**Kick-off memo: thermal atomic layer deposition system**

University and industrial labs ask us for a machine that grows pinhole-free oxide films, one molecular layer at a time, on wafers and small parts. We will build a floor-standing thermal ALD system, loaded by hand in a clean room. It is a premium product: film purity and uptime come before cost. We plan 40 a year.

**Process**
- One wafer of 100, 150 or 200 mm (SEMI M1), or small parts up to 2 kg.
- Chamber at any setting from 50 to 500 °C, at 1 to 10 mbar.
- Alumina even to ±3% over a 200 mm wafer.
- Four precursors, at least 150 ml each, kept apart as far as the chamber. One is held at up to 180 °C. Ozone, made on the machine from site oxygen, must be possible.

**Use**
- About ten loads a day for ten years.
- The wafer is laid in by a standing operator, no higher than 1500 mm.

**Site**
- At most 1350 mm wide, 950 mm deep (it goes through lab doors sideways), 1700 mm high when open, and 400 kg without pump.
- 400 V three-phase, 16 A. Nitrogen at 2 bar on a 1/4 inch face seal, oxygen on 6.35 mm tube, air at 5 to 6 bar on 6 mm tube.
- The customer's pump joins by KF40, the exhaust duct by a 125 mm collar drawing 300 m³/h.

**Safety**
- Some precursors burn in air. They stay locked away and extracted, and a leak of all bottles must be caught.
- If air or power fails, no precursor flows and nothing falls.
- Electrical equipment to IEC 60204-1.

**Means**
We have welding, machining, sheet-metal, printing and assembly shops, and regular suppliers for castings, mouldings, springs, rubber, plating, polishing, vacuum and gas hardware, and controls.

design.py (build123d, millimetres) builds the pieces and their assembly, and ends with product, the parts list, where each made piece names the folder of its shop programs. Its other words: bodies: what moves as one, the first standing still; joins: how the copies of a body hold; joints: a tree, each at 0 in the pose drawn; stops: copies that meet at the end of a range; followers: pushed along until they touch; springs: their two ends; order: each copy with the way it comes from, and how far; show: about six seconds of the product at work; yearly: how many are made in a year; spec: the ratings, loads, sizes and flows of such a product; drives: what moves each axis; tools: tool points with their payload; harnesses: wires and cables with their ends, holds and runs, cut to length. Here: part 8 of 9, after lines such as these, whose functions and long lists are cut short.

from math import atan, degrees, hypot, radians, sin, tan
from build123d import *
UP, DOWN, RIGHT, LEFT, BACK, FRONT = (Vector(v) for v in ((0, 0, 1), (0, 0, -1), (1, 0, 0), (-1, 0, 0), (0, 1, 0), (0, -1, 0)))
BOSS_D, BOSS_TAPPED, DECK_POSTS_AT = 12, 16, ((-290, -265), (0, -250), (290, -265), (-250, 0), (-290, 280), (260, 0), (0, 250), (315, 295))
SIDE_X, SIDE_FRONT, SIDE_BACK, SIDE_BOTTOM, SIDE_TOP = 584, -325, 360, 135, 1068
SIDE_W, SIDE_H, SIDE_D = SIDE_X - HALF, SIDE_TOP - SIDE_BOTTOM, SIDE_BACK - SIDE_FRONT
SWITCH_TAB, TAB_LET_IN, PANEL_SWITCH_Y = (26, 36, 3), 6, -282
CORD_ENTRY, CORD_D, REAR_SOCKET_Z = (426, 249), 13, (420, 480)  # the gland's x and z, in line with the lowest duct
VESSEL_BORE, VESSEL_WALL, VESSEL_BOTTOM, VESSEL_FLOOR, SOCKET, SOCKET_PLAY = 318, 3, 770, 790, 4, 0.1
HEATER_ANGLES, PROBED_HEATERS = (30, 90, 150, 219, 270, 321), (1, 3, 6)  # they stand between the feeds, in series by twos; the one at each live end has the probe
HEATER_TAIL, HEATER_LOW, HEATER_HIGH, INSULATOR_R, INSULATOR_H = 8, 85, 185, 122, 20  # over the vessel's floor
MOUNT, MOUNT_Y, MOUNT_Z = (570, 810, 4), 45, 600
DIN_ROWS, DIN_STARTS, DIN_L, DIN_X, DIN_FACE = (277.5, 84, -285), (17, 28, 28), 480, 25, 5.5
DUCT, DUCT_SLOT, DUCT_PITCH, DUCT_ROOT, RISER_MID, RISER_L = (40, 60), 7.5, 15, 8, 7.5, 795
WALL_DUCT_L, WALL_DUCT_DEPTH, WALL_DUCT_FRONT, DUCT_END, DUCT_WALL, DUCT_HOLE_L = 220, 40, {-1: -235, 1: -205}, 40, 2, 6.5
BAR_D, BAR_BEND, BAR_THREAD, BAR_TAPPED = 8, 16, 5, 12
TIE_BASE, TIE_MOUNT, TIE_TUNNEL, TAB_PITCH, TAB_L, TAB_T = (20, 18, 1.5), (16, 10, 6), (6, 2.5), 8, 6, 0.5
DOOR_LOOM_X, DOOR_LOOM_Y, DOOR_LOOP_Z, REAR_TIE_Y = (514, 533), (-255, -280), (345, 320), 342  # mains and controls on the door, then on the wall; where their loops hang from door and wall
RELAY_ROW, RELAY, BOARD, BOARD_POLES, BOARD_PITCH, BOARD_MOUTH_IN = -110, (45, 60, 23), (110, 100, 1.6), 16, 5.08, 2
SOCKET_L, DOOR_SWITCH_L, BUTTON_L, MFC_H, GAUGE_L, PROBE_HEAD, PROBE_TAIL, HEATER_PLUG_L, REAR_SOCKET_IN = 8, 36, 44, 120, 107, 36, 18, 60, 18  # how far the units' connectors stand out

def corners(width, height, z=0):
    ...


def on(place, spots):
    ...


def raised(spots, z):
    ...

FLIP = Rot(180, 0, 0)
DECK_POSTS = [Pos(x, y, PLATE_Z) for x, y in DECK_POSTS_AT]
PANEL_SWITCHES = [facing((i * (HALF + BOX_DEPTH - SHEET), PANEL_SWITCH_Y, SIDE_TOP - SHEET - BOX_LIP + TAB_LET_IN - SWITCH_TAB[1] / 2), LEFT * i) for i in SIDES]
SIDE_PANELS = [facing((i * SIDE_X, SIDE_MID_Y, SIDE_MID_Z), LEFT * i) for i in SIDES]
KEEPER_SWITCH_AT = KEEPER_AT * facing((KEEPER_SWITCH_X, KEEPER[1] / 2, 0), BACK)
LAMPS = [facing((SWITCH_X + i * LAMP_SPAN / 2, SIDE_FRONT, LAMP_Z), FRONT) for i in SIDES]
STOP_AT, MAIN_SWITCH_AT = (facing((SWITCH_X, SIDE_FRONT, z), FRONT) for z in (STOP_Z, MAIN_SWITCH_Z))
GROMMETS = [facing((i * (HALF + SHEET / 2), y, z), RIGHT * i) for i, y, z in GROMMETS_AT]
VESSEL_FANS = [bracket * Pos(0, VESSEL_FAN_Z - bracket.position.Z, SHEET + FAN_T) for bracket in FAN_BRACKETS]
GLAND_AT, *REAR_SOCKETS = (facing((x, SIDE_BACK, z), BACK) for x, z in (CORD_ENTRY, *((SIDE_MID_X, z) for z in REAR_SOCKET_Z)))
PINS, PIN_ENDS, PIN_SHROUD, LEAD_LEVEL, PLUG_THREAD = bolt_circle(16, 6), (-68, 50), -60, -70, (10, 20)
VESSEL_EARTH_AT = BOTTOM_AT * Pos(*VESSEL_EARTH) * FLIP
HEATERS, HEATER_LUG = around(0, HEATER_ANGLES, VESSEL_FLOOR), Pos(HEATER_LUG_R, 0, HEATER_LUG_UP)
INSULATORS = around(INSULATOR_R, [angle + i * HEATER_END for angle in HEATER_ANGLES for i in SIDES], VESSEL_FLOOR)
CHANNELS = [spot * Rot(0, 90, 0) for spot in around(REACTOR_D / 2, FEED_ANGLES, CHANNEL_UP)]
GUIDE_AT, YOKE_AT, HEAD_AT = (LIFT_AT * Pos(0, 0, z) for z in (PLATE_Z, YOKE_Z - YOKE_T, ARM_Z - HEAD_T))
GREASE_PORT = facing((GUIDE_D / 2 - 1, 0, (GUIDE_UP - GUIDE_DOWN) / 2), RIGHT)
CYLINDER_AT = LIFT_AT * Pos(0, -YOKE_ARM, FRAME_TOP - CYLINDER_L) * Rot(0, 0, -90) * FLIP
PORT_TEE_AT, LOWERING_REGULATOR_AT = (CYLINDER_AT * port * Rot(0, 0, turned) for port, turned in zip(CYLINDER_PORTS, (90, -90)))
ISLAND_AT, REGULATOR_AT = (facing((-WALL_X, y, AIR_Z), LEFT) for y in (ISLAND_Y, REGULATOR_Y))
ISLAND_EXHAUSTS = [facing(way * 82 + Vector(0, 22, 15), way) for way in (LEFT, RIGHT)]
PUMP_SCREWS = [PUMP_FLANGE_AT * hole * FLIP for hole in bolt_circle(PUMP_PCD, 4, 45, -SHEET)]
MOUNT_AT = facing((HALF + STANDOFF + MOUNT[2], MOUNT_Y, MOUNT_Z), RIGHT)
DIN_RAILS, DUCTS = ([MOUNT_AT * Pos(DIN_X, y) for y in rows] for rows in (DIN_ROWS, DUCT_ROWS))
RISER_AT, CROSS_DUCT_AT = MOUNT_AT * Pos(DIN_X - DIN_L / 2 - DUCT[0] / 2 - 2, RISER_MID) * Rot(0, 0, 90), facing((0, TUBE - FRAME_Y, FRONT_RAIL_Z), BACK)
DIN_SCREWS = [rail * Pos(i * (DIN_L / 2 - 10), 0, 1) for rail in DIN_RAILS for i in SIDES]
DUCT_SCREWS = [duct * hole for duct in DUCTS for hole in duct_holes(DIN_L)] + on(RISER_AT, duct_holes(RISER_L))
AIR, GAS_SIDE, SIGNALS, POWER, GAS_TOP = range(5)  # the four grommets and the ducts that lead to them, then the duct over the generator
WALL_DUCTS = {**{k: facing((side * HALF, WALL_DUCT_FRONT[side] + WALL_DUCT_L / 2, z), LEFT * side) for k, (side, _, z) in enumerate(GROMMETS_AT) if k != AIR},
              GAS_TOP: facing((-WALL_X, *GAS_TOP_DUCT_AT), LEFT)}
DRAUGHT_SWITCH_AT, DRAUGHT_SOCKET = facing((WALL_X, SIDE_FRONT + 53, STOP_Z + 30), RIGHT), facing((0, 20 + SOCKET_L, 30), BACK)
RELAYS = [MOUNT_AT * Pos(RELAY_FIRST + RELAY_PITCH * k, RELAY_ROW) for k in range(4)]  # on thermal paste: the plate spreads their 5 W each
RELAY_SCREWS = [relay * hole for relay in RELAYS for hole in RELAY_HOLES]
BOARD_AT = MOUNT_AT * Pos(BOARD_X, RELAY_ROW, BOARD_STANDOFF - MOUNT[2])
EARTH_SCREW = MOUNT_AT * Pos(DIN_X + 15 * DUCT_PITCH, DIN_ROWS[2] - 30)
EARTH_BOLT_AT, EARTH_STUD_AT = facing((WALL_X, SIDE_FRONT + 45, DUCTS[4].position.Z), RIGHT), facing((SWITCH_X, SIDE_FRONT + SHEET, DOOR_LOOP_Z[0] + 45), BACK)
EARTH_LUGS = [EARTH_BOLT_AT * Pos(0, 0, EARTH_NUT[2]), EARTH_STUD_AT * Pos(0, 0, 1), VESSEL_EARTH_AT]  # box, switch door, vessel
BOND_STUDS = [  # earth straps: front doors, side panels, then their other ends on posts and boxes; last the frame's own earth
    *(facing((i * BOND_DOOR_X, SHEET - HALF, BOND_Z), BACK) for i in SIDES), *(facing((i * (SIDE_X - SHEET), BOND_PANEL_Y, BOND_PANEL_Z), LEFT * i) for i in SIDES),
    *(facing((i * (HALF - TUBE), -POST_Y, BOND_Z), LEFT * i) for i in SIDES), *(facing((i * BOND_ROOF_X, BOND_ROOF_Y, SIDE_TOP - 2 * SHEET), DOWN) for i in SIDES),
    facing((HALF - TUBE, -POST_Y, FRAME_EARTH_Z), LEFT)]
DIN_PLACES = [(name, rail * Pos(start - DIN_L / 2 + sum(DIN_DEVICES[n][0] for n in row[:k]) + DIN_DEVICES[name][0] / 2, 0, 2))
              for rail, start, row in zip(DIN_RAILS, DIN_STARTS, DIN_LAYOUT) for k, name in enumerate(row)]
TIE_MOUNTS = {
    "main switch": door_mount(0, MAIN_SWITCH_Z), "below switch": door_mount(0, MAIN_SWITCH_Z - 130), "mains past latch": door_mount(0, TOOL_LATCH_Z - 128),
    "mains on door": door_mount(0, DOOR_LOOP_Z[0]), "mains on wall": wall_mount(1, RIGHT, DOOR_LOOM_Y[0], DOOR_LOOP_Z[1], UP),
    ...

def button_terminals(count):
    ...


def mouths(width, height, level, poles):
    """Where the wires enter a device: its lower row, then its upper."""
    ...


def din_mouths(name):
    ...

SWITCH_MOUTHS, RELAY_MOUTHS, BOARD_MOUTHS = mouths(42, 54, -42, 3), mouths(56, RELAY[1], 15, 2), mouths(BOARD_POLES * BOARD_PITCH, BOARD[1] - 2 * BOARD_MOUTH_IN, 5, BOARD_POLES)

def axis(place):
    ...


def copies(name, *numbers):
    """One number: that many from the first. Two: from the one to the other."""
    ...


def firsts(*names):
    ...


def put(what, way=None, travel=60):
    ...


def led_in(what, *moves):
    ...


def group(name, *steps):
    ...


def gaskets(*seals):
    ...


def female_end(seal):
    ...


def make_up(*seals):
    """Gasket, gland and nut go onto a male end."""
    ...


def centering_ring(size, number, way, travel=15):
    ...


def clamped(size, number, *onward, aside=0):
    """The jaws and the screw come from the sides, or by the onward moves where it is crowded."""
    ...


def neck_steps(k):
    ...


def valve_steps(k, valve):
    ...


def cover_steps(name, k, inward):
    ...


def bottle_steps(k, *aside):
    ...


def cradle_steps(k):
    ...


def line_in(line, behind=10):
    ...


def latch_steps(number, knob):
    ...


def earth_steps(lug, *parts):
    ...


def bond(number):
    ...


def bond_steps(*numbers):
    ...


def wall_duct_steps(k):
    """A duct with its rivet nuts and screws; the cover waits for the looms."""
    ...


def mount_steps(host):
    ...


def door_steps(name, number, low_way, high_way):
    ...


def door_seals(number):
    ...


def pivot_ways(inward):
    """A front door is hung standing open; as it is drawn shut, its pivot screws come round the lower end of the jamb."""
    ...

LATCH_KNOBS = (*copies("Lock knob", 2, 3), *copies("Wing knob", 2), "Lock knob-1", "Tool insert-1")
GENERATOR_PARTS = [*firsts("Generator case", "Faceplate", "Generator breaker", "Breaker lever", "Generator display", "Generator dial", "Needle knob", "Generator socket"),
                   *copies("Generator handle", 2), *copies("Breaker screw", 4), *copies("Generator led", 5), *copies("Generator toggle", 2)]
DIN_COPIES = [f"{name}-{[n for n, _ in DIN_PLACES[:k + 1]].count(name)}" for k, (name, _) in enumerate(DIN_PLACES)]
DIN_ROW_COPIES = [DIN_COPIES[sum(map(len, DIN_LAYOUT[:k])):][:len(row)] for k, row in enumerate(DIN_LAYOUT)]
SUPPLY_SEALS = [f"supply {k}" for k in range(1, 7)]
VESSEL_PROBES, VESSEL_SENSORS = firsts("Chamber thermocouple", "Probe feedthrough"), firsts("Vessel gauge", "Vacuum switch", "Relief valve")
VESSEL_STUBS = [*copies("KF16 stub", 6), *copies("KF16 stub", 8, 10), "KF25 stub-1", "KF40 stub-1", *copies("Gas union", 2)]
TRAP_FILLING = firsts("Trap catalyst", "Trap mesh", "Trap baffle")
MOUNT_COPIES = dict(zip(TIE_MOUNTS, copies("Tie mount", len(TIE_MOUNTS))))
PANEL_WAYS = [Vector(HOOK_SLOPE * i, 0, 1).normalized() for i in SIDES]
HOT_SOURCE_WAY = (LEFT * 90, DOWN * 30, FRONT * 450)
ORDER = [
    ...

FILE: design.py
    group("vessel", put("Vessel bottom-1"), put(VESSEL_STUBS, DOWN), put(copies("Valve lug", 3), DOWN), put("Chamber locator-1", UP), put("Vessel shell-1", UP), put("Vessel flange-1", UP),
          put(copies("Insulator", len(INSULATORS)), UP, 330), *(put(f"@heater {k}" if k in PROBED_HEATERS else f"Heater-{k}", UP, 330) for k in range(1, len(HEATERS) + 1)),
          put(copies("Insulator screw", len(INSULATORS)), UP, 330), centering_ring(16, 6, DOWN), put("Probe feedthrough-1", DOWN, 90), *clamped(16, 6, DOWN * 120),
          centering_ring(25, 1, DOWN), put("Feedthrough-1", DOWN, 90), *clamped(25, 1, DOWN * 110), put(copies("Lead socket", len(PINS)), UP, 330), put(copies("Floor spacer", 3), UP, 330),
          put("Floor shield-1", UP, 330), put(copies("Spacer", 3), UP, 330), put("Floor shield-2", UP, 330), put(copies("Spacer", 4, 6), UP, 330), put("Floor shield-3", UP, 330),
          put(copies("Shield screw", 3), UP, 330), *earth_steps(VESSEL_EARTH_AT, "washer-3", "screw-2"), put("Vessel thermostat-1", DOWN)),
    put("@vessel", UP, 360), put(copies("Flange screw", 6), UP),
    group("shields", put("Inner shield-1"), put(copies("Shield comb", 3), DOWN), put("Middle shield-1", UP, 290), put("Outer shield-1", UP, 290), put(copies("Shield comb", 4, 6), UP)),
    put("@shields", UP, 330),
    *(step for k in range(1, 5) for step in neck_steps(k)), *valve_steps(1, firsts("Pulse valve", "Pulse stem")),
    cover_steps("rear cover", 2, LEFT),
    group("heated block", put("Rear block-1"), put("@rear cover", RIGHT), put(copies("Lagging screw", 3, 4), RIGHT),
          put("Cartridge heater-1", BACK, 120), put(copies("Block thermocouple", 2), BACK), put(copies("Source stand", 2), DOWN)),
    led_in("@heated block", RIGHT * 40, BACK * 230), put(copies("Hot valve screw", 2), RIGHT, 45), put(copies("Float screw", 2), DOWN),
    group("tee", put("Tee tube-1"), put("KF16 stub-7", BACK), put("KF40 stub-2", UP), put("KF40 stub-3", DOWN)),
    centering_ring(40, 1, DOWN, 60), put("@tee", DOWN), *clamped(40, 1, DOWN * 60),
    *(step for k, sensor in enumerate(VESSEL_SENSORS, 8) for step in (centering_ring(16, k, DOWN, 45), put(sensor, DOWN, 40), *clamped(16, k, DOWN * 90))),
    centering_ring(16, 5, DOWN), put("Chamber thermocouple-1", DOWN, 300), *clamped(16, 5, DOWN * 120),
    group("reaction chamber", put("Reaction flange-1"), put(copies("Feed tube", 4), DOWN), put("Reaction bowl-1", DOWN, 200), put(copies("Feed shield", 4), DOWN, 200),
          put("Exhaust tube-1", DOWN), put(copies("Seat pin", 3), UP)),
    put("@reaction chamber", UP, 340),

    *(step for k, fan in enumerate(VESSEL_FANS, 1) for step in (
        group(f"vessel fan {k}", put(f"Fan bracket-{k}"), *mount_steps(f"Fan bracket-{k}"), put(f"Vessel fan-{k}", axis(fan)), put(f"Vessel fan guard-{k}", axis(fan)),
              put(f"Vessel fan guard-{k + 2}", axis(fan * FLIP)),
              put(copies("Fan screw", 4 * k + 1, 4 * k + 4), axis(fan)), put(copies("Fan nut", 4 * k + 1, 4 * k + 4), axis(fan * FLIP))),
        led_in(f"@vessel fan {k}", DOWN * 400, FRONT * 400), led_in(copies("Bracket screw", 2 * k - 1, 2 * k), DOWN * 100, Vector(axis(fan)) * 50, DOWN * 300, FRONT * 400))),

    # Exhaust
    group("trap lid", put("Trap lid-1"), put("KF40 stub-4", UP)),
    group("trap", put("Trap floor-1"), put("KF40 stub-5", DOWN), put("Trap shell-1", UP), put("Trap rim-1", UP), *(put(layer, UP, 140) for layer in TRAP_FILLING),
          put("Trap seal-1", UP), put("@trap lid", UP), put(copies("Trap screw", 6), UP)),
    centering_ring(40, 2, DOWN), put("@trap", DOWN), *clamped(40, 2, FRONT * 150, aside=10),
    centering_ring(40, 3, DOWN), put(firsts("Pump valve", "Pump poppet"), DOWN, 30), *clamped(40, 3, FRONT * 150, aside=10),
    put("Saddle-1", FRONT), put("Saddle cap-1", FRONT), put(copies("Saddle screw", 2), UP, 65),
    put("Saddle foot-1", FRONT), put(copies("Stand screw", 2), DOWN), put(copies("Saddle washer", 2), FRONT), put(copies("Saddle bolt", 2), FRONT),
    put("Bulkhead-1", BACK), put(copies("Rear screw", 6), BACK), centering_ring(40, 4, BACK), put("Bellows-1", BACK, 300), *clamped(40, 4, RIGHT * 150, aside=10), centering_ring(40, 5, BACK),
    group("pump port", put("Pump flange-1"), put("KF40 stub-6", FRONT), put("KF40 stub-7", BACK)),
    put("@pump port", BACK), *(led_in(f"Pump flange screw-{k}", FRONT * 12, RIGHT * screw.position.X * 2) for k, screw in enumerate(PUMP_SCREWS, 1)), *clamped(40, 5, FRONT * 100, aside=30),

    # Sources and gas
    *cradle_steps(1), *cradle_steps(2), *bottle_steps(1, LEFT * 70),
    led_in("Front block-1", *HOT_SOURCE_WAY), put(copies("Block screw", 4), LEFT, 50),
    cover_steps("front cover", 1, RIGHT), led_in("@front cover", *HOT_SOURCE_WAY), put(copies("Lagging screw", 2), LEFT),
    put(copies("Loom bar", 2), LEFT, 800), put(copies("Bar screw", 3, 4), DOWN),
    group("gas box", put("Gas box-1"), put(copies("Shelf", 2), LEFT, 200), put(copies("Cover bracket", 2), BACK), put("Gas front cover-1", FRONT), put(["Switch tab-1", *copies("Hook eye", 2)], LEFT),
          put(copies("Sheet nut", 4), BACK), put(copies("Sheet nut", 9, 14), LEFT), put(copies("Sheet nut", 15, 16), RIGHT), *bond_steps(7), *mount_steps("Gas box-1"),
          put(copies("Standoff", 4), RIGHT), put(copies("Grommet", 2), LEFT), put(firsts("Valve island", "Air regulator"), LEFT, 220), put(copies("Air unit screw", 6), LEFT),
          *(put(f"Silencer-{k}", axis(ISLAND_AT * port), 30) for k, port in enumerate(ISLAND_EXHAUSTS, 1)),
          *wall_duct_steps(GAS_SIDE), *wall_duct_steps(GAS_TOP), led_in("Door switch-2", RIGHT * 40, DOWN * 20, BACK * SIDE_D)),
    put("@gas box", LEFT), put(copies("Box screw", 6), LEFT, 30),
    group("manifold", put("Manifold-1"), put("Gas union-3", BACK), put("Manifold plug-1", FRONT), put("Vent riser-1", UP), *(put(female_end(seal), UP) for seal in SUPPLY_SEALS),
          put(copies("Port seal", 2), UP), put(firsts("Nitrogen valve", "Nitrogen stem"), UP),
          led_in(copies("Nitrogen valve screw", 2), UP * 20, LEFT * 40), led_in(copies("Nitrogen valve screw", 3, 4), UP * 20, RIGHT * 40)),
    group("gas panel", put("Gas plate-1"), put("@manifold", LEFT), put(copies("Gas plate screw", 3), RIGHT), put(gaskets(*SUPPLY_SEALS), UP),
          *(put([f"Flow controller-{k}", f"Flow controller case-{k}"], UP, 150) for k in range(1, 6)), put(firsts("Vent valve", "Vent stem"), UP, 150),
          put([*copies("Flow controller screw", 10), *copies("Gas plate screw", 4, 5)], RIGHT), *make_up(*(f"metered {k}" for k in range(1, 7))),
          group("ozone valve", put(["Pulse valve-5", "Pulse stem-5"]), *make_up("carrier 5", "inlet 5", "outlet 5")), put("@ozone valve", UP)),
    put("@gas panel", LEFT, 250), put(copies("Standoff screw", 4), LEFT),
    *make_up("vent", "purge"), line_in("Vent line-1", 100), line_in("Purge line-1", 100), led_in("First carrier line-1", RIGHT * 8, BACK * 20, RIGHT * 80, BACK * 600),
    led_in("Second carrier line-1", RIGHT * 32, DOWN * 100, BACK * 100, RIGHT * 60, BACK * 500), line_in("Third carrier line-1"),
    *cradle_steps(3), line_in("Fourth carrier line-1"), led_in("Line comb-1", DOWN * 70, RIGHT * 60, BACK * 600), led_in(copies("Comb screw", 2), RIGHT * 70, BACK * 600),
    group("ozone branch", put("Ozone tee-1"), put("Ozone line-1", FRONT), put("Bypass line-1", DOWN)), put("@ozone branch", LEFT, 120),
    group("destructor cradle", put("Bottle cradle-4"), put("Bottle stand-4", DOWN)), led_in("@destructor cradle", UP * 25, LEFT * 150), put("Destructor screw-1", DOWN),
    group("destructor", put("Ozone destructor-1"), put("Back pressure valve-1", UP), put("Off gas line-1", DOWN)), led_in("@destructor", DOWN * 15, LEFT * 120),
    put("Bottle jaw-4", LEFT, 100), put(copies("Jaw screw", 7, 8), LEFT, 100),

    put(GENERATOR_PARTS, FRONT, 340), put(copies("Generator screw", 4), DOWN), put("Oxygen line-1", BACK, 400),
    centering_ring(16, 7, BACK), put("Gauge-1", BACK), *clamped(16, 7), led_in("Heater plug-1", DOWN * 42, BACK * 30, RIGHT * 350),
    put("Gas loom bar-1", LEFT, 220), put(copies("Bar screw", 5, 6), RIGHT),

    # Lift
    group("guide", put("Guide housing-1"), put("Ball bush-1", UP, 100), put("Wiper-1", UP), put("Guide cap-1", UP), put(copies("Cap screw", 4), UP),
          put("Bush spacer-1", DOWN, 170), put("Ball bush-2", DOWN, 100), put("Rod lock-1", DOWN), put(copies("Rod lock screw", 4), DOWN, 90)),
    put("@guide", UP, 300), put(copies("Guide screw", 4), UP), put("Grease nipple-1", axis(GUIDE_AT * GREASE_PORT), 20),
    group("cylinder", put(firsts("Lift cylinder", "Lift rod")), put(copies("Reed switch", 2), -CYLINDER_AT.x_axis.direction),
          *(put(fitting, axis(PORT_TEE_AT)) for fitting in firsts("Lowering regulator", "Port tee", "Holding valve", "Throttle")), put("Lift pressure switch-1", DOWN)),
    put("@cylinder", DOWN), put(copies("Cylinder screw", 4), UP),
    group("yoke", put("Yoke-1"), put(firsts("Yoke bush", "Rod sleeve"), UP)), put("@yoke", DOWN), put("Rod washer-1", DOWN), put("Rod nut-1", DOWN),
    put("Guide rod-1", UP, 920), put("Guide rod washer-1", DOWN), put("Guide rod screw-1", DOWN),
    put("Column-1", UP, 560), put(copies("Yoke screw", 3), DOWN),

    # Electrics
    group("electrical front", put("Electrical front cover-1"), put(copies("Switch door lug", 2), BACK)),
    group("electrical box", put("Electrical box-1"), put("Earth bolt-1", LEFT), *earth_steps(EARTH_BOLT_AT, "nut-3", "washer-1", "nut-1"),
          put(copies("Cover bracket", 3, 4), BACK), put("@electrical front", FRONT), put(["Switch tab-2", *copies("Hook eye", 3, 4)], RIGHT),
          put(copies("Sheet nut", 5, 8), BACK), *bond_steps(8), *mount_steps("Electrical box-1"),
          put(copies("Standoff", 5, 8), LEFT), put("Keeper-1", RIGHT), put(copies("Keeper screw", 2), LEFT), put("Door switch-4", BACK), put(copies("Grommet", 3, 4), RIGHT),
          put("Draught switch-1", RIGHT), put("Draught switch nut-1", LEFT), *wall_duct_steps(POWER), *wall_duct_steps(SIGNALS), led_in("Door switch-3", LEFT * 40, DOWN * 20, BACK * SIDE_D)),
    put("@electrical box", RIGHT), put(copies("Box screw", 7, 12), RIGHT, 30), put(copies("Bar screw", 2), RIGHT),
    *(group(f"rail {k}", put(f"Din rail-{k}"), *(put(device, BACK, DIN_L) for device in row)) for k, row in enumerate(DIN_ROW_COPIES, 1)),
    group("switchgear", put("Mounting plate-1"), put(copies("Board standoff", 4), LEFT), *(put(f"@rail {k}", RIGHT, 150) for k in (1, 2, 3)),
          put([*copies("Duct", len(DUCTS)), "Riser duct-1", *copies("Solid state relay", 4), "Interface board-1"], RIGHT, 150),
          put([*copies("Gear screw", len(DIN_SCREWS + DUCT_SCREWS)), *copies("Relay screw", len(RELAY_SCREWS)), *copies("Board screw", 4), "Earth screw-1"], RIGHT, 150), put("Earth nut-4", LEFT)),
    led_in("@switchgear", RIGHT * 20, BACK * SIDE_D), put(copies("Standoff screw", 5, 8), RIGHT),

    # The looms are laid in the open ducts; those of the source space and the gas box are then shut, and the air tubes follow
    put("Wall duct cover-1", RIGHT), put("Wall duct cover-4", LEFT), *(led_in(cover, LEFT * 30, DOWN * 120, FRONT * 420) for cover in copies("Wall duct cover", 2, 3)),
    led_in("Duct cover-6", BACK * 8, DOWN * 120, FRONT * 200), put(copies("Tube guide", 3), DOWN), put(copies("Tube guide screw", 6), DOWN),

    # Deck and lids
    put("Lid seal-1", UP),
    group("deck", put("Deck-1"), put(["Column well-1", *copies("Deck post", len(DECK_POSTS))], DOWN)), put("@deck", UP, 430),
    *(led_in(f"Deck screw-{k}", DOWN * 80, *[BACK * 30, DOWN * 290] * (y <= 0 <= x)) for k, (x, y) in enumerate(DECK_POSTS_AT, 1)),
    group("column head", put("Column head-1"), put("Arm dowel-1", UP)), put("@column head", UP), put(copies("Head screw", 3), UP),
    group("reaction lid", put("Reaction lid-1"), put("Lid hub-1", UP), *(put(f"Channel plug-{k}", axis(channel)) for k, channel in enumerate(CHANNELS, 1)), put("Distributor-1", DOWN),
          put(copies("Distributor screw", 3), DOWN), put(copies("Holder post", 4), DOWN), put("Holder-1", DOWN), put(copies("Holder screw", 4), DOWN),
          put(copies("Lid spacer", 3), UP), put("Reflector-1", UP),
          *(step for k in (1, 2, 3) for step in (put(copies("Spacer", 3 * k + 4, 3 * k + 6), UP), put(f"Reflector-{k + 1}", UP))), put(copies("Reflector screw", 3), UP)),
    group("lid stack", put("Hanger cup-1"), put("Key pin-1", UP), put("Hanger stem-1", UP, 80), put("Hanger spring-1", UP), put("Vacuum lid-1", UP), put(copies("Cup screw", 3), DOWN),
          put("@reaction lid", DOWN), put("Hub screw-1", RIGHT, 220), put(["Lid stud-1", *copies("Lid dowel", 2)], UP), put("Lid pad-1", UP, 80), put("Arm spacer-1", UP, 80), put("Arm-1", UP),
          put("Dome nut-1", UP)),
    put("@lid stack", UP, 200), *(put(screw, DOWN) for screw in copies("Arm screw", 4)),

    # Doors and panels
    group("front panel", put("Front panel-1"), put(copies("Panel post", 4), BACK)), put("@front panel", FRONT), led_in(copies("Panel screw", 4), BACK * 70, DOWN * 400, FRONT * 200),
    put(copies("Buffer", 2), FRONT),
    group("left door", put("Left door-1"), put("Door strip-1", BACK), *bond_steps(1), *(put(seal, BACK) for seal in door_seals(1))), *door_steps("left door", 1, *pivot_ways(RIGHT)),
    group("right door", put("Right door-1"), *bond_steps(2), *(put(seal, BACK) for seal in door_seals(2)), *latch_steps(5, "Lock knob-1")[:2]), *door_steps("right door", 2, *pivot_ways(LEFT)),
    *(led_in(part, BACK * 30, DOWN * 270, RIGHT * 250, BACK * 750) for part in ("Latch cam-5", "Cam screw-5")),
    put("Key-1", FRONT), put("Key-2", FRONT), {"put": ["Key ring-1"], "in_place": "threaded"},
    group("switch door", put("Switch door-1"), *mount_steps("Switch door-1"), *earth_steps(EARTH_STUD_AT, "stud-1", "washer-2", "nut-2"), *latch_steps(6, "Tool insert-1")[:2],
          put(["Lamp body-1", "Amber lens-1"], FRONT), put(["Reset body-1", "White lens-1"], FRONT),
          put("Stop shroud-1", FRONT), put(firsts("Stop body", "Stop button"), FRONT, 120), put(copies("Button nut", 3), BACK), put(firsts("Switch plate", "Switch grip"), FRONT),
          put("Switch contacts-1", BACK)),
    *door_steps("switch door", 3, *((way * 20, BACK * 60, RIGHT * 150) for way in (UP, DOWN))), *latch_steps(6, "Tool insert-1")[2:],
    put([*copies("Duct cover", len(DUCTS)), "Riser duct cover-1"], RIGHT, 80),
    group("rear panel", put("Rear panel-1"), put("Extraction collar-1", BACK)), put("@rear panel", BACK), put(copies("Rear screw", 7, 12), BACK),
    put(copies("Foam strip", 2), LEFT), put(copies("Foam strip", 3, 4), RIGHT),
    *(step for k, panel in enumerate(SIDE_PANELS, 1) for step in (
        group(f"side panel {k}", put(f"Side panel-{k}"), put(copies("Hook", 4 * k - 3, 4 * k), axis(panel)), *bond_steps(k + 2),
              *latch_steps(2 * k - 1, LATCH_KNOBS[2 * k - 2])[:2], *latch_steps(2 * k, LATCH_KNOBS[2 * k - 1])[:2]),
        put(f"@side panel {k}", PANEL_WAYS[k - 1], 100), *(led_in(f"{part}-{n}", Vector(axis(panel)) * 25, DOWN * 20, BACK * SIDE_D) for n in (2 * k - 1, 2 * k) for part in ("Latch cam", "Cam screw")))),
    group("gas rear", put("Gas rear cover-1"), put(firsts("Oxygen inlet", "Air inlet", "Off gas outlet"), BACK), put(copies("Inlet nut", 3), FRONT)),
    group("electrical rear", put("Electrical rear cover-1"), put("Fan-1", FRONT), put("Fan guard-1", FRONT), put(copies("Fan screw", 4), BACK), put(copies("Fan nut", 4), FRONT),
          put(["Mains gland-1", *copies("Rear socket", 2)], BACK), put(copies("Socket nut", 3), FRONT)),
    put("@gas rear", BACK, 80), put("@electrical rear", BACK, 80), put(copies("Cover screw", 8), BACK), *make_up("nitrogen"),
]


# Wiring

WIRE_BEND, CABLE_BEND, SCREENED_BEND = 10, 18, 30  # radii, to the middle of a bundle


def spot(place, x=0, y=0, z=0):
    return (place * Pos(x, y, z)).position


def xyz(vector):
    return [round(v, 3) for v in vector]


def middle(points):
    return sum(points, Vector()) / len(points)


def top(copy, pole=1):
    return copy, 1, pole


def foot(copy, pole=1):
    return copy, -1, pole


def mouth(copy, side, pole):
    place, rows = GEAR[copy]
    return spot(place * rows[side > 0][pole - 1])


def duct_round(route):
    """The duct that carries most of a route, if there is one. The short stretches between breakouts keep their own shape."""
    steps = [a + (b - a).normalized() * k for a, b in zip(route, route[1:]) for k in range(0, int((b - a).length), 5)]
    for copy, (place, length, depth) in DUCT_SPACES.items():
        limits = [sorted(pair) for pair in zip(spot(place, -length / 2, -DUCT[0] / 2), spot(place, length / 2, DUCT[0] / 2, depth))]
        if sum(all(low < v < high for v, (low, high) in zip(step, limits)) for step in steps) > max(len(steps) / 2, 20):
            return copy


class Harness:
    """A loom. In the switchgear's ducts it keeps to its own lane, so deep and so far off the middle, and each end leaves by the slot that faces its terminal."""

    def __init__(self, name, after, depth=0, aside=0, bend=WIRE_BEND):
        self.name, self.after, self.x, self.aside, self.bend = name, after, spot(MOUNT_AT, z=depth).X, aside, bend
        self.ends, self.holds, self.places, self.runs, self.wires, self.cables = {}, {}, {}, [], [], []
        self.on_gear, self.in_ducts, self.in_riser, self.from_rear = {}, {}, {}, ()

    def level(self, row):
        """The lanes change sides where the riser turns into the top and the bottom duct."""
        return DUCTS[row].position.Z + (self.aside if 0 < row < len(DUCTS) - 1 else -self.aside)

    def riser(self, z):
        return Vector(self.x, RISER_AT.position.Y + self.aside, z)

    def end(self, name, copy, by, at, out, **more):
        words = {word: xyz(value) if isinstance(value, Vector) else value for word, value in more.items()}
        self.ends[name], self.places[name] = {"on": copy, "by": by, "at": xyz(at), "out": xyz(out), **words}, Vector(at)
        return name

    def plug(self, copy, by, place, z=0, name=None, **more):
        """An end on a unit, so far along the z of a place."""
        return self.end(name or copy, copy, by, spot(place, z=z), axis(place), **more)

    def ring(self, copy, seat, out):
        return self.end(copy, copy, "ring M5", seat.position, out, row=axis(seat))

    def ferrules(self, name, copy, out, pins):
        return self.end(name, copy, "ferrule", middle(pins.values()), out, pins={label: xyz(pin) for label, pin in pins.items()})

    def strip(self, at, along):
        self.ends["strip"], self.places["strip"] = {"by": "strip", "at": xyz(at), "along": xyz(along)}, Vector(at)
        return "strip"

    def hold(self, name, at, along, **how):
        self.holds[name], self.places[name] = {**how, "at": xyz(at), "along": xyz(along)}, Vector(at)
        return name

    def tie(self, name, d):
        """A bundle of this diameter, tied to a mount."""
        _, place = TIE_MOUNTS[name]
        return self.hold(f"tie {name}", spot(place, z=TIE_MOUNT[2] + d / 2 + TIE_PLAY), place.x_axis.direction, tie=MOUNT_COPIES[name])

    def lace(self, name, bar, at, along, side, d):
        """A bundle of this diameter, tied to one side of a lacing bar."""
        return self.hold(name, Vector(at) + side * ((BAR_D + d) / 2 + TIE_PLAY), along, tie=bar)

    def free(self, *via, **words):
        """Ends and holds, with the free length and the way from each to the next."""
        self.runs.append({"via": [step if isinstance(step, (str, int, float)) else xyz(step) for step in via], **words})

    def straight(self, *holds, **cover):
        for near, far in zip(holds, holds[1:]):
            self.dressed(near, cover, far)

    def drawn_through(self, *holds):
        """Springy tubes, from hold to hold, just short of taut."""
        for near, far in zip(holds, holds[1:]):
            self.free(near, round((self.places[far] - self.places[near]).length * 1.004, 1), far)

    def dressed(self, start, *via):
        """Bent by hand round these corners; a cover may stand among them."""
        *corners, last = (step for step in via if not isinstance(step, dict))
        route = [self.places[start], *map(Vector, corners), self.places[last]]
        bends = [b for a, b, c in zip(route, route[1:], route[2:]) if (b - a).get_angle(c - b) > 0.1]
        trunk, cover = duct_round(route), next((step for step in via if isinstance(step, dict)), {})
        self.free(start, 0, *bends, last, **({"in": trunk} if trunk else {"dressed": True}), **cover)

    def into_duct(self, row, y, *way):
        self.in_ducts.setdefault(row, {}).setdefault(y, []).append(way)

    def into_riser(self, z, *way):
        self.in_riser.setdefault(z, []).append(way)

    def terminals(self, copy, side, first, count=1):
        """The end that serves these poles of a device, and their pins."""
        mouths = {str(pole): mouth(copy, side, pole) for pole in range(first, first + count)}
        y = BOARD_AT.position.Y if copy == DRIVERS else middle(mouths.values()).Y
        slot = min(SLOTS, key=lambda slot: abs(slot - y))
        name = f"{copy} {'top' if side > 0 else 'foot'} {SLOTS.index(slot) + 1}"
        self.on_gear.setdefault((name, copy, side, slot), {}).update(mouths)
        return name, [str(BOARD_POLES + 1 - first)] if (copy, side) == (DRIVERS, 1) else list(mouths)

    def through_slot(self, name, copy, side, slot, mouths):
        x, y, z = self.places[self.ferrules(name, copy, UP * side, mouths)]
        if copy == DRIVERS:
            self.ends[name], self.places[name], y = {"board": copy, "ref": "J1" if side > 0 else "J2"}, Vector(x, slot, z), slot
        row = sum(trunk.position.Z > z for trunk in DUCTS) - (side > 0)
        wall = DUCTS[row].position.Z - side * DUCT[0] / 2
        bends = [(x, y, z + (wall - z) * SET_OVER[0]), (x, slot, z + (wall - z) * SET_OVER[1])]
        self.into_duct(row, slot, name, *(bends if abs(y - slot) > 2 else [(x, y, (z + wall) / 2)]))

    def pin(self, terminal):
        if isinstance(terminal, str):
            return terminal
        name, (number,) = self.terminals(*terminal)
        return f"{name}.{number}"

    def wire(self, net, start, end, kind, amps=0):
        self.wires.append([net, self.pin(start), self.pin(end), kind, *([amps] if amps else [])])

    def cable(self, kind, start, terminal, cores, amps=0.02):
        """From a plug to a row of terminals that begins at this one. Cores are net, pin and colour."""
        end, pins = self.terminals(*terminal, len(cores))
        self.cables.append({**kind, "from": start, "to": end, "cores": [[net, str(pin), pole, colour, amps] for (net, pin, colour), pole in zip(cores, pins)]})

    def gather(self, stations, along):
        """Bundles the ways that meet a line at these points: each bends into it, and joins a bend's length on. Gives the way on from the last."""
        going = []
        for at, ways in stations:
            going += [(*way, at) for way in ways]
            if len(going) > 1:
                fork = self.hold(f"fork {len(self.holds) + 1}", at + along * self.bend, along)
                for way in going:
                    self.dressed(*way, fork)
                going = [(fork,)]
        return going

    def listed(self):
        """Everything runs toward the loom's entry: a duct's rear end, or the first way into the riser."""
        for end, mouths in self.on_gear.items():
            self.through_slot(*end, mouths)
        for row, taps in sorted(self.in_ducts.items()):
            stations = [(Vector(self.x, y, self.level(row)), taps[y]) for y in sorted(taps, reverse=True)]
            if self.from_rear:
                cores = [(way, at) for at, ways in stations for way in ways]
                for k, (way, at) in enumerate(cores):
                    self.dressed(*way, at + RIGHT * CORE_PITCH * (k - len(cores) // 2), *reversed(self.from_rear))
            else:
                self.into_riser(self.level(row), *self.gather(stations, FRONT)[0])
        for root, (entry, *others) in list(self.in_riser.items())[:1]:
            for along in (UP, DOWN):
                levels = sorted((z for z in self.in_riser if (root - z) * along.Z > 0), reverse=along == DOWN)
                others += self.gather([(self.riser(z), self.in_riser[z]) for z in levels], along)
            (way,) = self.gather([(self.riser(root), others)], FRONT)
            self.dressed(*way, *reversed(entry))
        lists = {"ends": self.ends, "holds": self.holds, "runs": self.runs, "wires": self.wires, "cables": self.cables}
        return {"name": self.name, "after": self.after, **{word: entries for word, entries in lists.items() if entries}}


def sensor_cores(unit, *signals, screened=False):
    """The cores of an M8 or M12 lead from pin 1 on, in the colours of IEC 61076-2-101; a screen's drain wire takes pin 5."""
    return [(f"{unit} {signal}", pin, colour) for pin, (signal, colour) in enumerate(zip(signals, M12_COLOURS), 1) if signal] + [("screen", 5, "bare")] * screened


def numbered_cores(unit, pins, screen):
    """The cores of a screened cable, in the colours of DIN 47100."""
    return [*((f"{unit} {signal}", pin, colour) for (pin, signal), colour in zip(pins.items(), ("white", "brown", "green", "yellow"))), ("screen", screen, "bare")]


def couple_cores(unit, pair=0):
    """Type K, in the colours of IEC 60584-3. The screen is earthed at the switchgear only."""
    return [(f"{unit} K+", 3 * pair + 1, "green"), (f"{unit} K-", 3 * pair + 2, "white"), ("screen", 3 * pair + 3, "bare")]


def door_switch(loom, number, guard, place, terminal, **more):
    end = loom.plug(f"Door switch-{number}", "M8 4", place, DOOR_SWITCH_L + SOCKET_L, **more)
    loom.cable(SWITCH_CABLE, end, terminal, sensor_cores(guard, *TWO_CHANNELS))
    return end


def fan_lead(loom, copy, place, number, amps):
    end = loom.plug(copy, "spade 2.8", place, row=place.x_axis.direction, pitch=TAB_PITCH)
    loom.cable(TWIN_CABLE, end, top(f"Fuse terminal-{number}"), [(f"fan {number} 24V", 1, "brown"), ("0V", 2, "blue")], amps)
    return end


TIE_PLAY, CORE_PITCH, M8_ELBOW = 0.3, 4, 18
SET_OVER = (0.33, 0.8)  # where a wire is bent over to its slot, on the way from its terminal to the duct
COLD_END_Z, LINK_R, PROBE_LEAD_R = VESSEL_FLOOR + HEATER_TAIL + 3, 110, 100
GEAR = {**{copy: (place, din_mouths(name)) for copy, (name, place) in zip(DIN_COPIES, DIN_PLACES)},
        **{f"Solid state relay-{k}": (place, RELAY_MOUTHS) for k, place in enumerate(RELAYS, 1)}, "Interface board-1": (BOARD_AT, BOARD_MOUTHS)}
SLOTS = [MOUNT_Y + DIN_X + k * DUCT_PITCH for k in range(1 - DIN_L // DUCT_PITCH // 2, DIN_L // DUCT_PITCH // 2)]
DUCT_SPACES = {**{f"Duct-{k}": (place, DIN_L, DUCT[1]) for k, place in enumerate([*DUCTS, CROSS_DUCT_AT], 1)}, "Riser duct-1": (RISER_AT, RISER_L, DUCT[1]),
               **{f"Wall duct-{k}": (place, WALL_DUCT_L, WALL_DUCT_DEPTH) for k, place in enumerate(WALL_DUCTS.values(), 1)}}
ENTRY_Y, POWER_Z = GROMMETS[POWER].position.Y, GROMMETS[POWER].position.Z
SUPPLY, PLC, RELAY_MODULE, SAFETY, DRIVERS, STRIP, HEATER_BREAKER = firsts("Power supply", "Controller", "Output module", "Safety relay", "Interface board", "Terminal strip", "Triple breaker")
INCOMERS, EARTHS, BREAKERS, CONTACTORS = copies("Terminal", 3), copies("Earth terminal", 6), copies("Single breaker", 3), copies("Contactor", 3)
LIMITERS, MODULES, SSRS = copies("Temperature limiter", 4), copies("Analogue module", 4), copies("Solid state relay", 4)
*PHASES, COIL_PLUS = copies("Bridged terminal", 4)
NEUTRALS, PLUS, ZERO = copies("Distribution block", 3)
FEEDER, LIVE, NEUTRAL, EARTH, STRAP = "2.5 mm2 black", "1.5 mm2 black", "1.5 mm2 light blue", "2.5 mm2 green-yellow", "4 mm2 flex green-yellow"
CONTROL, RETURN, LOGIC = "0.5 mm2 dark blue", "0.5 mm2 blue-white", "0.25 mm2 dark blue"
SWITCH_CABLE, TWIN_CABLE, ANALOGUE_CABLE = {"kind": "4x0.25 PUR cable"}, {"kind": "2x0.25 PUR cable"}, {"kind": "4x0.14 screened PUR cable", "d": 4.4}
COUPLE_CABLE, COLD_LEAD = {"kind": "green 2x0.22 screened PTFE thermocouple cable", "d": 3.2}, {"kind": "1x1 mineral-insulated cable", "d": 3}
AIR_TUBES = {4: {"kind": "blue PU hose 4x2.5", "d": 4}, 6: {"kind": "blue PU hose 6x4", "d": 6}}
HOT_TUBE, HEAT_SLEEVE = {"kind": "white PTFE hose 4x2.5", "d": 4}, {"cover": "red sleeve"}  # silicone on glass braid
M12_COLOURS = ("brown", "white", "blue", "black")
ISLAND_COLOURS = ("brown", "blue", "white", "green", "pink", "yellow", "black", "grey", "red", "violet", "grey-pink", "red-blue")
TWO_CHANNELS, PUMP_SIGNALS = ("test 1", "channel 1", "test 2", "channel 2"), ("24V", "start", "start common", "running")
HEATER_AMPS, SOURCE_AMPS, GENERATOR_AMPS, SUPPLY_AMPS, COIL_AMPS = 4.3, 0.9, 1.3, 0.7, 0.05
BRANCH_AMPS = (SUPPLY_AMPS, GENERATOR_AMPS, SOURCE_AMPS)
PHASE_AMPS = [round(HEATER_AMPS + amps, 1) for amps in BRANCH_AMPS]
ON_BENCH, IN_PLACE, DOOR_HUNG = "Earth nut-4", "Standoff screw-8", "Cam screw-6"  # the steps after which the looms are laid

# Supplies
#   400 V, three phases, 16 A from the site: cord, rear gland, terminals 1 to 3, main switch, bridged terminals 1 to 3. Distribution block 1 is the neutral.
#   24 V 5 A from the power supply, behind single breaker 1: distribution block 2 is plus, 3 is zero, which is earthed. Bridged terminal 4 spreads the board's fused plus.
#   Wires are 2.5 mm2 before the breakers, 1.5 behind the one of 10 A, 0.75 or more behind those of 4 A, and 0.5 from the 24 V blocks; all that are finer lie behind a fuse or limit of 1 A.
#   Earth: from the earth terminals to mounting plate, box, frame, switch door, vessel, source heater, power supply and ozone generator.
#   Front doors and side panels have straps; a panel's is undone at its stud before the panel is carried off.
#   Air 5 to 6 bar from the rear inlet: filter-regulator, valve island.
#   Nitrogen 2 bar from the rear union: nitrogen valve, manifold, a flow controller for each source and for the space between the chambers, vent valve with its orifice.
#   600 sccm through the restrictor of 2 hold the space between the chambers at about 27 mbar (22 when cold), and the wafer sees 2. At 500 C a feed's foot stands at 7 mbar
#   with 150 sccm of carrier, at 13 in a boost and at 17 in an ozone pulse (950 sccm), so the barrier never reverses. The controller pulses only above 20 mbar on the vessel gauge.
#   A precursor of low vapour pressure is boosted: 600 sccm of carrier fill its open bottle to about 18 mbar, and at 100 sccm the mixture flows out.
#   The relief valve opens into the extracted source space at 20 mbar over the room; the lid's weight holds 36.
#   Oxygen from the rear inlet: ozone generator, tee at the ozone valve's orifice, back-pressure valve, destructor, rear outlet to the site's exhaust.
#   Extraction, 300 m3/h: room air comes in along the floor tray's rims (5600 mm2) and rises past the bottles; under the generator (2300); at the gas box's seams (6000),
#   the electrical box's grommets (2500) and between the jambs' ends (1300). That keeps the source space 35 Pa under the room, and 1.3 kW warm the air by 13 K.
# Loads
#   Chamber heaters, three pairs in series, each 230 V 4.3 A: triple breaker, contactors 1 and 2, solid state relays 1 to 3, power grommet, feedthrough; their star point is the neutral block.
#   The controller holds each pair's sheaths to 700 C, where all give 2.1 kW to a chamber at 500 C; each pair's own limiter trips at 730.
#   Source heater, 230 V 0.9 A: main switch, single breaker 3, contactor 3, solid state relay 4, power grommet. It stays on while the vessel is vented and open.
#   The probe by the bottle sets it; the controller holds the one by the heater, where block and valves are hottest, to 222 C, and limiter 4 trips there at 227.
#   Ozone generator, 230 V 1.3 A: contactors 1 and 2, single breaker 2, power grommet, front duct, C13; its set point comes from analogue module 3.
#   Pulse, ozone, nitrogen, vent and pump valves, both ends of the lift cylinder and rod lock: a tube each from the island, whose cable meets the board's wires at terminals 1 to 12 of the strip.
#   The lift's 5/2 valve drives it both ways: line air under the piston raises the 330 N, and 1 bar on top (196 N) helps their weight down. One needle meters the lower air in
#   and one out, both for 70 mm/s, and only while the operator holds the key on the screen. The lock's air also opens the holding valve, so a locked lift keeps its air.
#   The pressure switch's upper point, 1.9 bar, is needed only to release the lock; after a long stand the controller first tops the air up to that. In travel only its lower point,
#   1 bar (a burst tube), clamps it. Against 80 N of friction the sinking lift stands on 2.7 bar, and on 2.1 once the reaction lid has landed; it then presses its O-ring with 340 N.
#   Over the last 8 of the stroke the lower reed switch bridges the pressure switch, and the lock stays released while vacuum draws the lid onto its flange.
#   Without air the valves shut, the nitrogen's too, and the lock holds the lift.
#   Solid state relays: interface board, from the controller. Lamps: controller. Fans: a fuse terminal each, from the 24 V blocks.
#   At 500 C the vessel sheds about 1 kW. Its two fans keep the bottom, with its FKM seals, near 120 C (200 in still air); its thermostat opens at 140.
# Sensors and safety
#   Analogue modules, top: gauges at 1, thermocouples at 2 to 4; foot: flow controllers and generator at 1 to 3. Reed and lift pressure switches: controller.
#   Safety relay, foot: 1 to 4 the stop button's two channels, 5 and 6 the reset button, 7 and 8 limiter 4 (the block), 9 to 12 switch door, 13 to 16 right panel,
#   17 and 18 draught switch (set to 20 Pa), 19 to 22 the contactors' mirror contacts, outputs 23 to 25 contactors 1 to 3, 26 the board's 24 V, 27 the plus of the five precursor pilots.
#   Top: 1 to 8 front doors, 9 to 12 left panel, 13 to 16 vacuum switch, 17 and 18 vessel thermostat, 23 and 24 limiters 1 to 3 (the sheaths), 25 and 26 supply, 27 its state to the controller,
#   21 and 22 the controller's watchdog relay, which opens if it stalls, or if chamber or source runs 20 K over its setting and still rises, as behind a shorted solid state relay.
#   Stop button, a door, a limiter, the watchdog or the thermostat drops all outputs, and the controller clears its own. Only the reset button brings them back, if all contactors have opened.
#   Outputs 23, 24 and 27 (chamber heat, ozone, precursors) also need the draught switch, and the vacuum switch, which proves the lid shut. Output 25 needs only the draught switch.
#   The rear sockets take the operator's screen and the pump's interlock.
#   Under the vessel the insulation is silicone or PTFE, the ties are ETFE, and the thermostat's receptacles and the vessel's earth lug are bare nickel-plated ones.


def supply_cord():
    """2.5 m lie behind the machine, for the site's isolator. The rear cover is threaded over it, and the gland then tightened; the earth core is the longest."""
    loom = Harness("Supply cord", DOOR_HUNG, 30, -9)
    (x, z), low = CORD_ENTRY, CORD_D / 2 + 0.5
    coil = [(x, SIDE_BACK + 130, z), *((x - across, SIDE_BACK + back, low) for across, back in ((0, 130), (0, 400), (520, 400), (520, 100), (130, 100), (130, 270), (400, 270)))]
    loom.ends["site"], loom.places["site"] = {"by": "open", "at": xyz(coil[-1]), "out": xyz(RIGHT)}, Vector(coil[-1])
    gland, strip = loom.hold("gland", spot(GLAND_AT, z=6), BACK, by="Mains gland-1", after="@electrical rear"), loom.strip((x, 40, z), FRONT)
    loom.free(gland, 2530, *coil[:-1], "site")
    loom.dressed(gland, strip)
    loom.from_rear = [strip]
    cores = [*((f"L{k} in", colour, foot(terminal), amps) for k, (colour, terminal, amps) in enumerate(zip(("brown", "black", "grey"), INCOMERS, PHASE_AMPS), 1)),
             ("N", "blue", foot(NEUTRALS, 2), max(PHASE_AMPS)), ("PE", "green-yellow", foot(EARTHS[0]), 0)]
    loom.cables.append({"kind": "5x2.5 rubber cable", "d": CORD_D, "from": "site", "to": strip,
                        "cores": [[net, str(k), str(k), colour, amps] for k, (net, colour, _, amps) in enumerate(cores, 1)]})
    for k, (net, colour, terminal, amps) in enumerate(cores, 1):
        loom.wire(net, f"strip.{k}", terminal, f"2.5 mm2 {colour}", amps)
    return loom.listed()


def panel_mains():
    loom = Harness("Panel mains", ON_BENCH, 12, -9)
    first, second, third = CONTACTORS
    for k, phase in enumerate(PHASES, 1):
        loom.wire(f"L{k}", foot(phase), top(HEATER_BREAKER, k), FEEDER, PHASE_AMPS[1] if k == 2 else HEATER_AMPS)
        loom.wire(f"L{k} fused", foot(HEATER_BREAKER, k), top(first, k), LIVE, PHASE_AMPS[1] if k == 2 else HEATER_AMPS)
        loom.wire(f"L{k} between contactors", foot(first, k), foot(second, k), LIVE, PHASE_AMPS[1] if k == 2 else HEATER_AMPS)
        loom.wire(f"L{k} safe", top(second, k), top(SSRS[k - 1]), LIVE, HEATER_AMPS)
    loom.wire("L1", foot(PHASES[0], 3), top(BREAKERS[0]), FEEDER, SUPPLY_AMPS)
    loom.wire("supply L", foot(BREAKERS[0]), foot(SUPPLY), LIVE, SUPPLY_AMPS)
    loom.wire("N", top(NEUTRALS), foot(SUPPLY, 2), NEUTRAL, SUPPLY_AMPS)
    loom.wire("PE", top(EARTHS[0]), foot(SUPPLY, 3), "1.5 mm2 green-yellow")
    loom.wire("L2 safe", top(second, 2), top(BREAKERS[1]), LIVE, GENERATOR_AMPS)
    loom.wire("L3", foot(PHASES[2], 3), top(BREAKERS[2]), FEEDER, SOURCE_AMPS)
    loom.wire("source L", foot(BREAKERS[2]), top(third), LIVE, SOURCE_AMPS)
    loom.wire("source L safe", foot(third), top(SSRS[3]), LIVE, SOURCE_AMPS)
    return loom.listed()


def panel_controls():
    loom = Harness("Panel controls", ON_BENCH, 12, 9)
    plus, zero = (iter([side(block, pole) for side in (top, foot) for pole in range(1, 11)]) for block in (PLUS, ZERO))
    loom.wire("24V", top(SUPPLY), next(plus), "1.5 mm2 dark blue", 4)
    loom.wire("0V", top(SUPPLY, 2), next(zero), "1.5 mm2 blue-white", 4)
    loom.wire("0V>PE", top(SUPPLY, 3), foot(EARTHS[1]), "1.5 mm2 green-yellow")
    for (copy, side, pole), amps in ((top(PLC), 1), (top(SAFETY, 25), 1), (top(RELAY_MODULE), 0.05), *((top(module, 7), 0.4) for module in MODULES),
                                     *((foot(limiter), 0.05) for limiter in LIMITERS), *((foot(fuse), 0.2) for fuse in copies("Fuse terminal", 3))):
        loom.wire("24V", next(plus), (copy, side, pole), CONTROL, amps)
        loom.wire("0V", next(zero), (copy, side, pole + 1), RETURN, amps)

    # The safety relay's loops: out of one terminal, through these contacts in series, and back into the next
    for name, (copy, side, pole), contacts in (
            ("watchdog", top(SAFETY, 21), [(foot(RELAY_MODULE), foot(RELAY_MODULE, 2))]),
            ("sheath limits", top(SAFETY, 23), [(foot(limiter, 3), foot(limiter, 4)) for limiter in LIMITERS[:3]]),
            ("block limit", foot(SAFETY, 7), [(foot(LIMITERS[3], 3), foot(LIMITERS[3], 4))]),
            ("source mirror", foot(SAFETY, 19), [(top(CONTACTORS[2], 5), foot(CONTACTORS[2], 5))]),
            ("heater mirrors", foot(SAFETY, 21), [(foot(CONTACTORS[0], 5), top(CONTACTORS[0], 5)), (top(CONTACTORS[1], 5), foot(CONTACTORS[1], 5))])):
        chain = [(copy, side, pole), *sum(contacts, ()), (copy, side, pole + 1)]
        for k, (start, end) in enumerate(zip(chain[::2], chain[1::2]), 1):
            loom.wire(f"{name} {k}", start, end, CONTROL, 0.02)
    for k, contactor in enumerate(CONTACTORS, 1):
        loom.wire(f"coil {k}", foot(SAFETY, 22 + k), top(contactor, 4), CONTROL, 0.2)
        loom.wire("0V", foot(contactor, 4), next(zero), RETURN, 0.2)
    loom.wire("safety state", top(SAFETY, 27), top(PLC, 3), CONTROL, 0.02)
    for pole, (signal, terminal) in enumerate(zip(PUMP_SIGNALS, (top(PLC, 21), top(RELAY_MODULE, 5), top(RELAY_MODULE, 6), top(PLC, 22))), 13):
        loom.wire(f"pump {signal}", terminal, top(STRIP, pole), CONTROL, 0.1)

    # The board: four channels for the solid state relays, ten for the island
    loom.wire("24V_IN", foot(SAFETY, 26), top(DRIVERS), CONTROL, 0.3)
    loom.wire("0V>GND", next(zero), top(DRIVERS, 2), RETURN, 0.5)
    loom.wire("+24V", foot(DRIVERS), top(COIL_PLUS), CONTROL, 0.3)
    loom.wire("precursor 24V", foot(SAFETY, 27), top(STRIP), CONTROL, 5 * COIL_AMPS)
    commons = [top(COIL_PLUS, 3), top(COIL_PLUS, 2), *(foot(COIL_PLUS, pole) for pole in (1, 2, 3))]
    for common, load in zip(commons, (top(STRIP, 2), *map(foot, SSRS))):
        loom.wire("+24V", common, load, CONTROL, 5 * COIL_AMPS)
    for k, load in enumerate([*(foot(relay, 2) for relay in SSRS), *(top(STRIP, pole) for pole in range(3, 13))], 1):
        loom.wire(f"IN{k}", foot(PLC, k), top(DRIVERS, k + 2), LOGIC, 0.01)
        loom.wire(f"OUT{k}", foot(DRIVERS, k + 2), load, LOGIC, COIL_AMPS)
    return loom.listed()


def earth_bonds():
    loom = Harness("Earth bonds", IN_PLACE, 21)
    plate, box, frame = loom.ring("Earth screw-1", EARTH_SCREW, FRONT), loom.ring("Earth bolt-1", EARTH_LUGS[0], BACK), loom.ring("Earth stud-10", BOND_STUDS[-1] * Pos(0, 0, 1), BACK)
    _, y, z = loom.places[plate] + FRONT * 3 * DUCT_PITCH
    loom.into_duct(4, y, plate, loom.places[plate] + (1, -27, 0), (loom.x, y, z - 10))
    loom.into_riser(loom.level(4), box, loom.places[box] + (1, 28, 0), loom.riser(loom.level(4)) + FRONT * 30)
    (x, _, z), y, level = loom.places[frame] + LEFT, ENTRY_Y - 8, POWER_Z - 12
    loom.into_riser(level, frame, (x, y, z), (x, y, level), (loom.x, y, level))
    for end, terminal in zip((plate, box, frame), map(foot, EARTHS[2:])):
        loom.wire("PE", f"{end}.1", terminal, EARTH)
    return loom.listed()


def earth_strap(name, number, after, out, length, *way):
    """From the stud on a door or panel to its fellow on a post or under a side box's roof."""
    loom, (moving, fixed) = Harness(f"{name} strap", after), raised(BOND_STUDS[number - 1::4][:2], 1)
    start, end = loom.ring(bond(number)[0], moving, out), loom.ring(bond(number + 4)[0], fixed, out)
    loom.free(start, length, *way, end)
    loom.wire("PE", f"{start}.1", f"{end}.1", STRAP)
    return loom.listed()

def door_mains():
    """Sleeved all the way, as three of its wires stay live when the main switch is off. It crosses the hinge in a hanging loop."""
    loom, sleeved = Harness("Door mains", DOOR_HUNG, 30, 9), {"cover": "orange sleeve"}
    load, line = (loom.ferrules(name, "Switch contacts-1", out, dict(zip(labels, map(spot, on(MAIN_SWITCH_AT, row)))))
                  for name, out, labels, row in zip(("load", "line"), (DOWN, UP), ("246", "135"), SWITCH_MOUTHS))
    earth, beside, door, wall = loom.ring("Earth stud-1", EARTH_LUGS[1], RIGHT), loom.tie("main switch", 9), loom.tie("mains on door", 13), loom.tie("mains on wall", 13)
    below, past = loom.tie("below switch", 12.5), loom.tie("mains past latch", 12.5)
    entry = loom.hold("riser", loom.riser(loom.level(3)) + FRONT * 20, BACK)
    loom.free(line, 140, loom.places[line] + (22, -14, 45), beside, **sleeved)
    loom.straight(beside, below, past, door, **sleeved)
    loom.free(load, 120, below, **sleeved)
    loom.free(earth, 61, door)
    loom.free(door, 230, (loom.places[door] + loom.places[wall]) / 2 + DOWN * 75, wall, 110, entry, **sleeved)
    loom.into_riser(loom.level(3), entry)
    for k, amps in enumerate(PHASE_AMPS, 1):
        loom.wire(f"L{k} in", top(INCOMERS[k - 1]), f"line.{2 * k - 1}", "2.5 mm2 flex black", amps)
        loom.wire(f"L{k}", f"load.{2 * k}", top(PHASES[k - 1], 2), "2.5 mm2 flex black", amps)
    loom.wire("PE", f"{earth}.1", top(EARTHS[1]), "2.5 mm2 flex green-yellow")
    return loom.listed()


def door_controls():
    """Down the door's hinge side, and across in a loop beside that of the mains."""
    loom, wrapped = Harness("Door controls", DOOR_HUNG, 30, 9), {"cover": "grey spiral"}
    lamp, reset, stop = (loom.ferrules(name, f"{name} body-1", BACK, dict(zip(labels, map(spot, on(place, button_terminals(len(labels)))))))
                         for name, place, labels in (("Lamp", LAMPS[0], ("X1", "X2")), ("Reset", LAMPS[1], ("X1", "13", "X2", "14")), ("Stop", STOP_AT, ("11", "21", "12", "22"))))
    ties = [loom.tie(name, 6.5 if name == "lamps" else 8) for name in ("lamps", "stop", "latch", "controls past latch", "controls on door", "controls on wall", "controls at riser")]
    for button, tie, back in ((lamp, ties[0], 26), (reset, ties[0], 18), (stop, ties[1], 18)):
        (x, y, z), held = loom.places[button], loom.places[tie]
        loom.dressed(button, (x, y + back, z), (held.X, y + back, z), (held.X, held.Y, z - 15), tie)
    loom.straight(*ties[:5], **wrapped)
    loom.straight(*ties[5:], **wrapped)
    loom.free(ties[4], 295, (loom.places[ties[4]] + loom.places[ties[5]]) / 2 + (0, 8, -105), ties[5], **wrapped)
    slot = RISER_AT.position.Z - 10 * DUCT_PITCH
    loom.into_riser(slot, ties[6], (*list(loom.places[ties[6]])[:2], slot), (loom.x, ENTRY_Y + 20, slot))
    for net, pin, terminal in (*((f"stop {signal}", f"Stop.{label}", foot(SAFETY, k)) for k, (signal, label) in enumerate(zip(TWO_CHANNELS, (11, 12, 21, 22)), 1)),
                               ("reset test", "Reset.13", foot(SAFETY, 5)), ("reset", "Reset.14", foot(SAFETY, 6)),
                               ("amber lamp", "Lamp.X1", foot(PLC, 29)), ("0V", "Lamp.X2", foot(PLC, 30)), ("white lamp", "Reset.X1", foot(PLC, 31)), ("0V", "Reset.X2", foot(PLC, 32))):
        loom.wire(net, pin, terminal, f"0.5 mm2 flex {'blue-white' if net == '0V' else 'dark blue'}", 0.02)
    return loom.listed()


def box_switches():
    loom = Harness("Box switches", IN_PLACE, 54, -9, CABLE_BEND)
    panel, door = door_switch(loom, 3, "right panel", PANEL_SWITCHES[1], foot(SAFETY, 13)), door_switch(loom, 4, "switch door", KEEPER_SWITCH_AT, foot(SAFETY, 9), exit=DOWN)
    draught = loom.plug("Draught switch-1", "M8 4", DRAUGHT_SWITCH_AT * DRAUGHT_SOCKET, keyed="marked, and too short to reach the panel's switch")
    loom.cable(TWIN_CABLE, draught, foot(SAFETY, 17), sensor_cores("draught", "test", None, None, "made"))
    loom.into_riser(DUCTS[0].position.Z, draught, (*list(loom.places[draught])[:2], DUCTS[0].position.Z))
    loom.into_riser(loom.places[panel].Z, panel, (loom.x, PANEL_SWITCH_Y, loom.places[panel].Z))
    slot = RISER_AT.position.Z - 5 * DUCT_PITCH
    loom.into_riser(slot, door, (loom.places[door].X, loom.places[door].Y + M8_ELBOW, slot))
    return loom.listed()


def rear_lead(name, lane, row, d, length, connect):
    """From a part of the rear cover to a tie on the wall, with the slack to plug it while the cover stands off; then into a duct's rear end."""
    loom = Harness(f"{name.capitalize()} lead", DOOR_HUNG, *lane)
    end, tie = connect(loom), loom.tie(name, d)
    loom.free(end, length, tie)
    loom.from_rear = [tie, *((x, REAR_TIE_Y, loom.level(row)) for x in (loom.places[tie].X, loom.x))]
    return loom.listed()


def pump_socket(loom):
    end = loom.plug("Rear socket-1", "M12 4", REAR_SOCKETS[0] * FLIP, REAR_SOCKET_IN + SOCKET_L, exit=DOWN, keyed="A-coded")
    loom.cable(SWITCH_CABLE, end, foot(STRIP, 13), sensor_cores("pump", *PUMP_SIGNALS), 0.1)
    return end
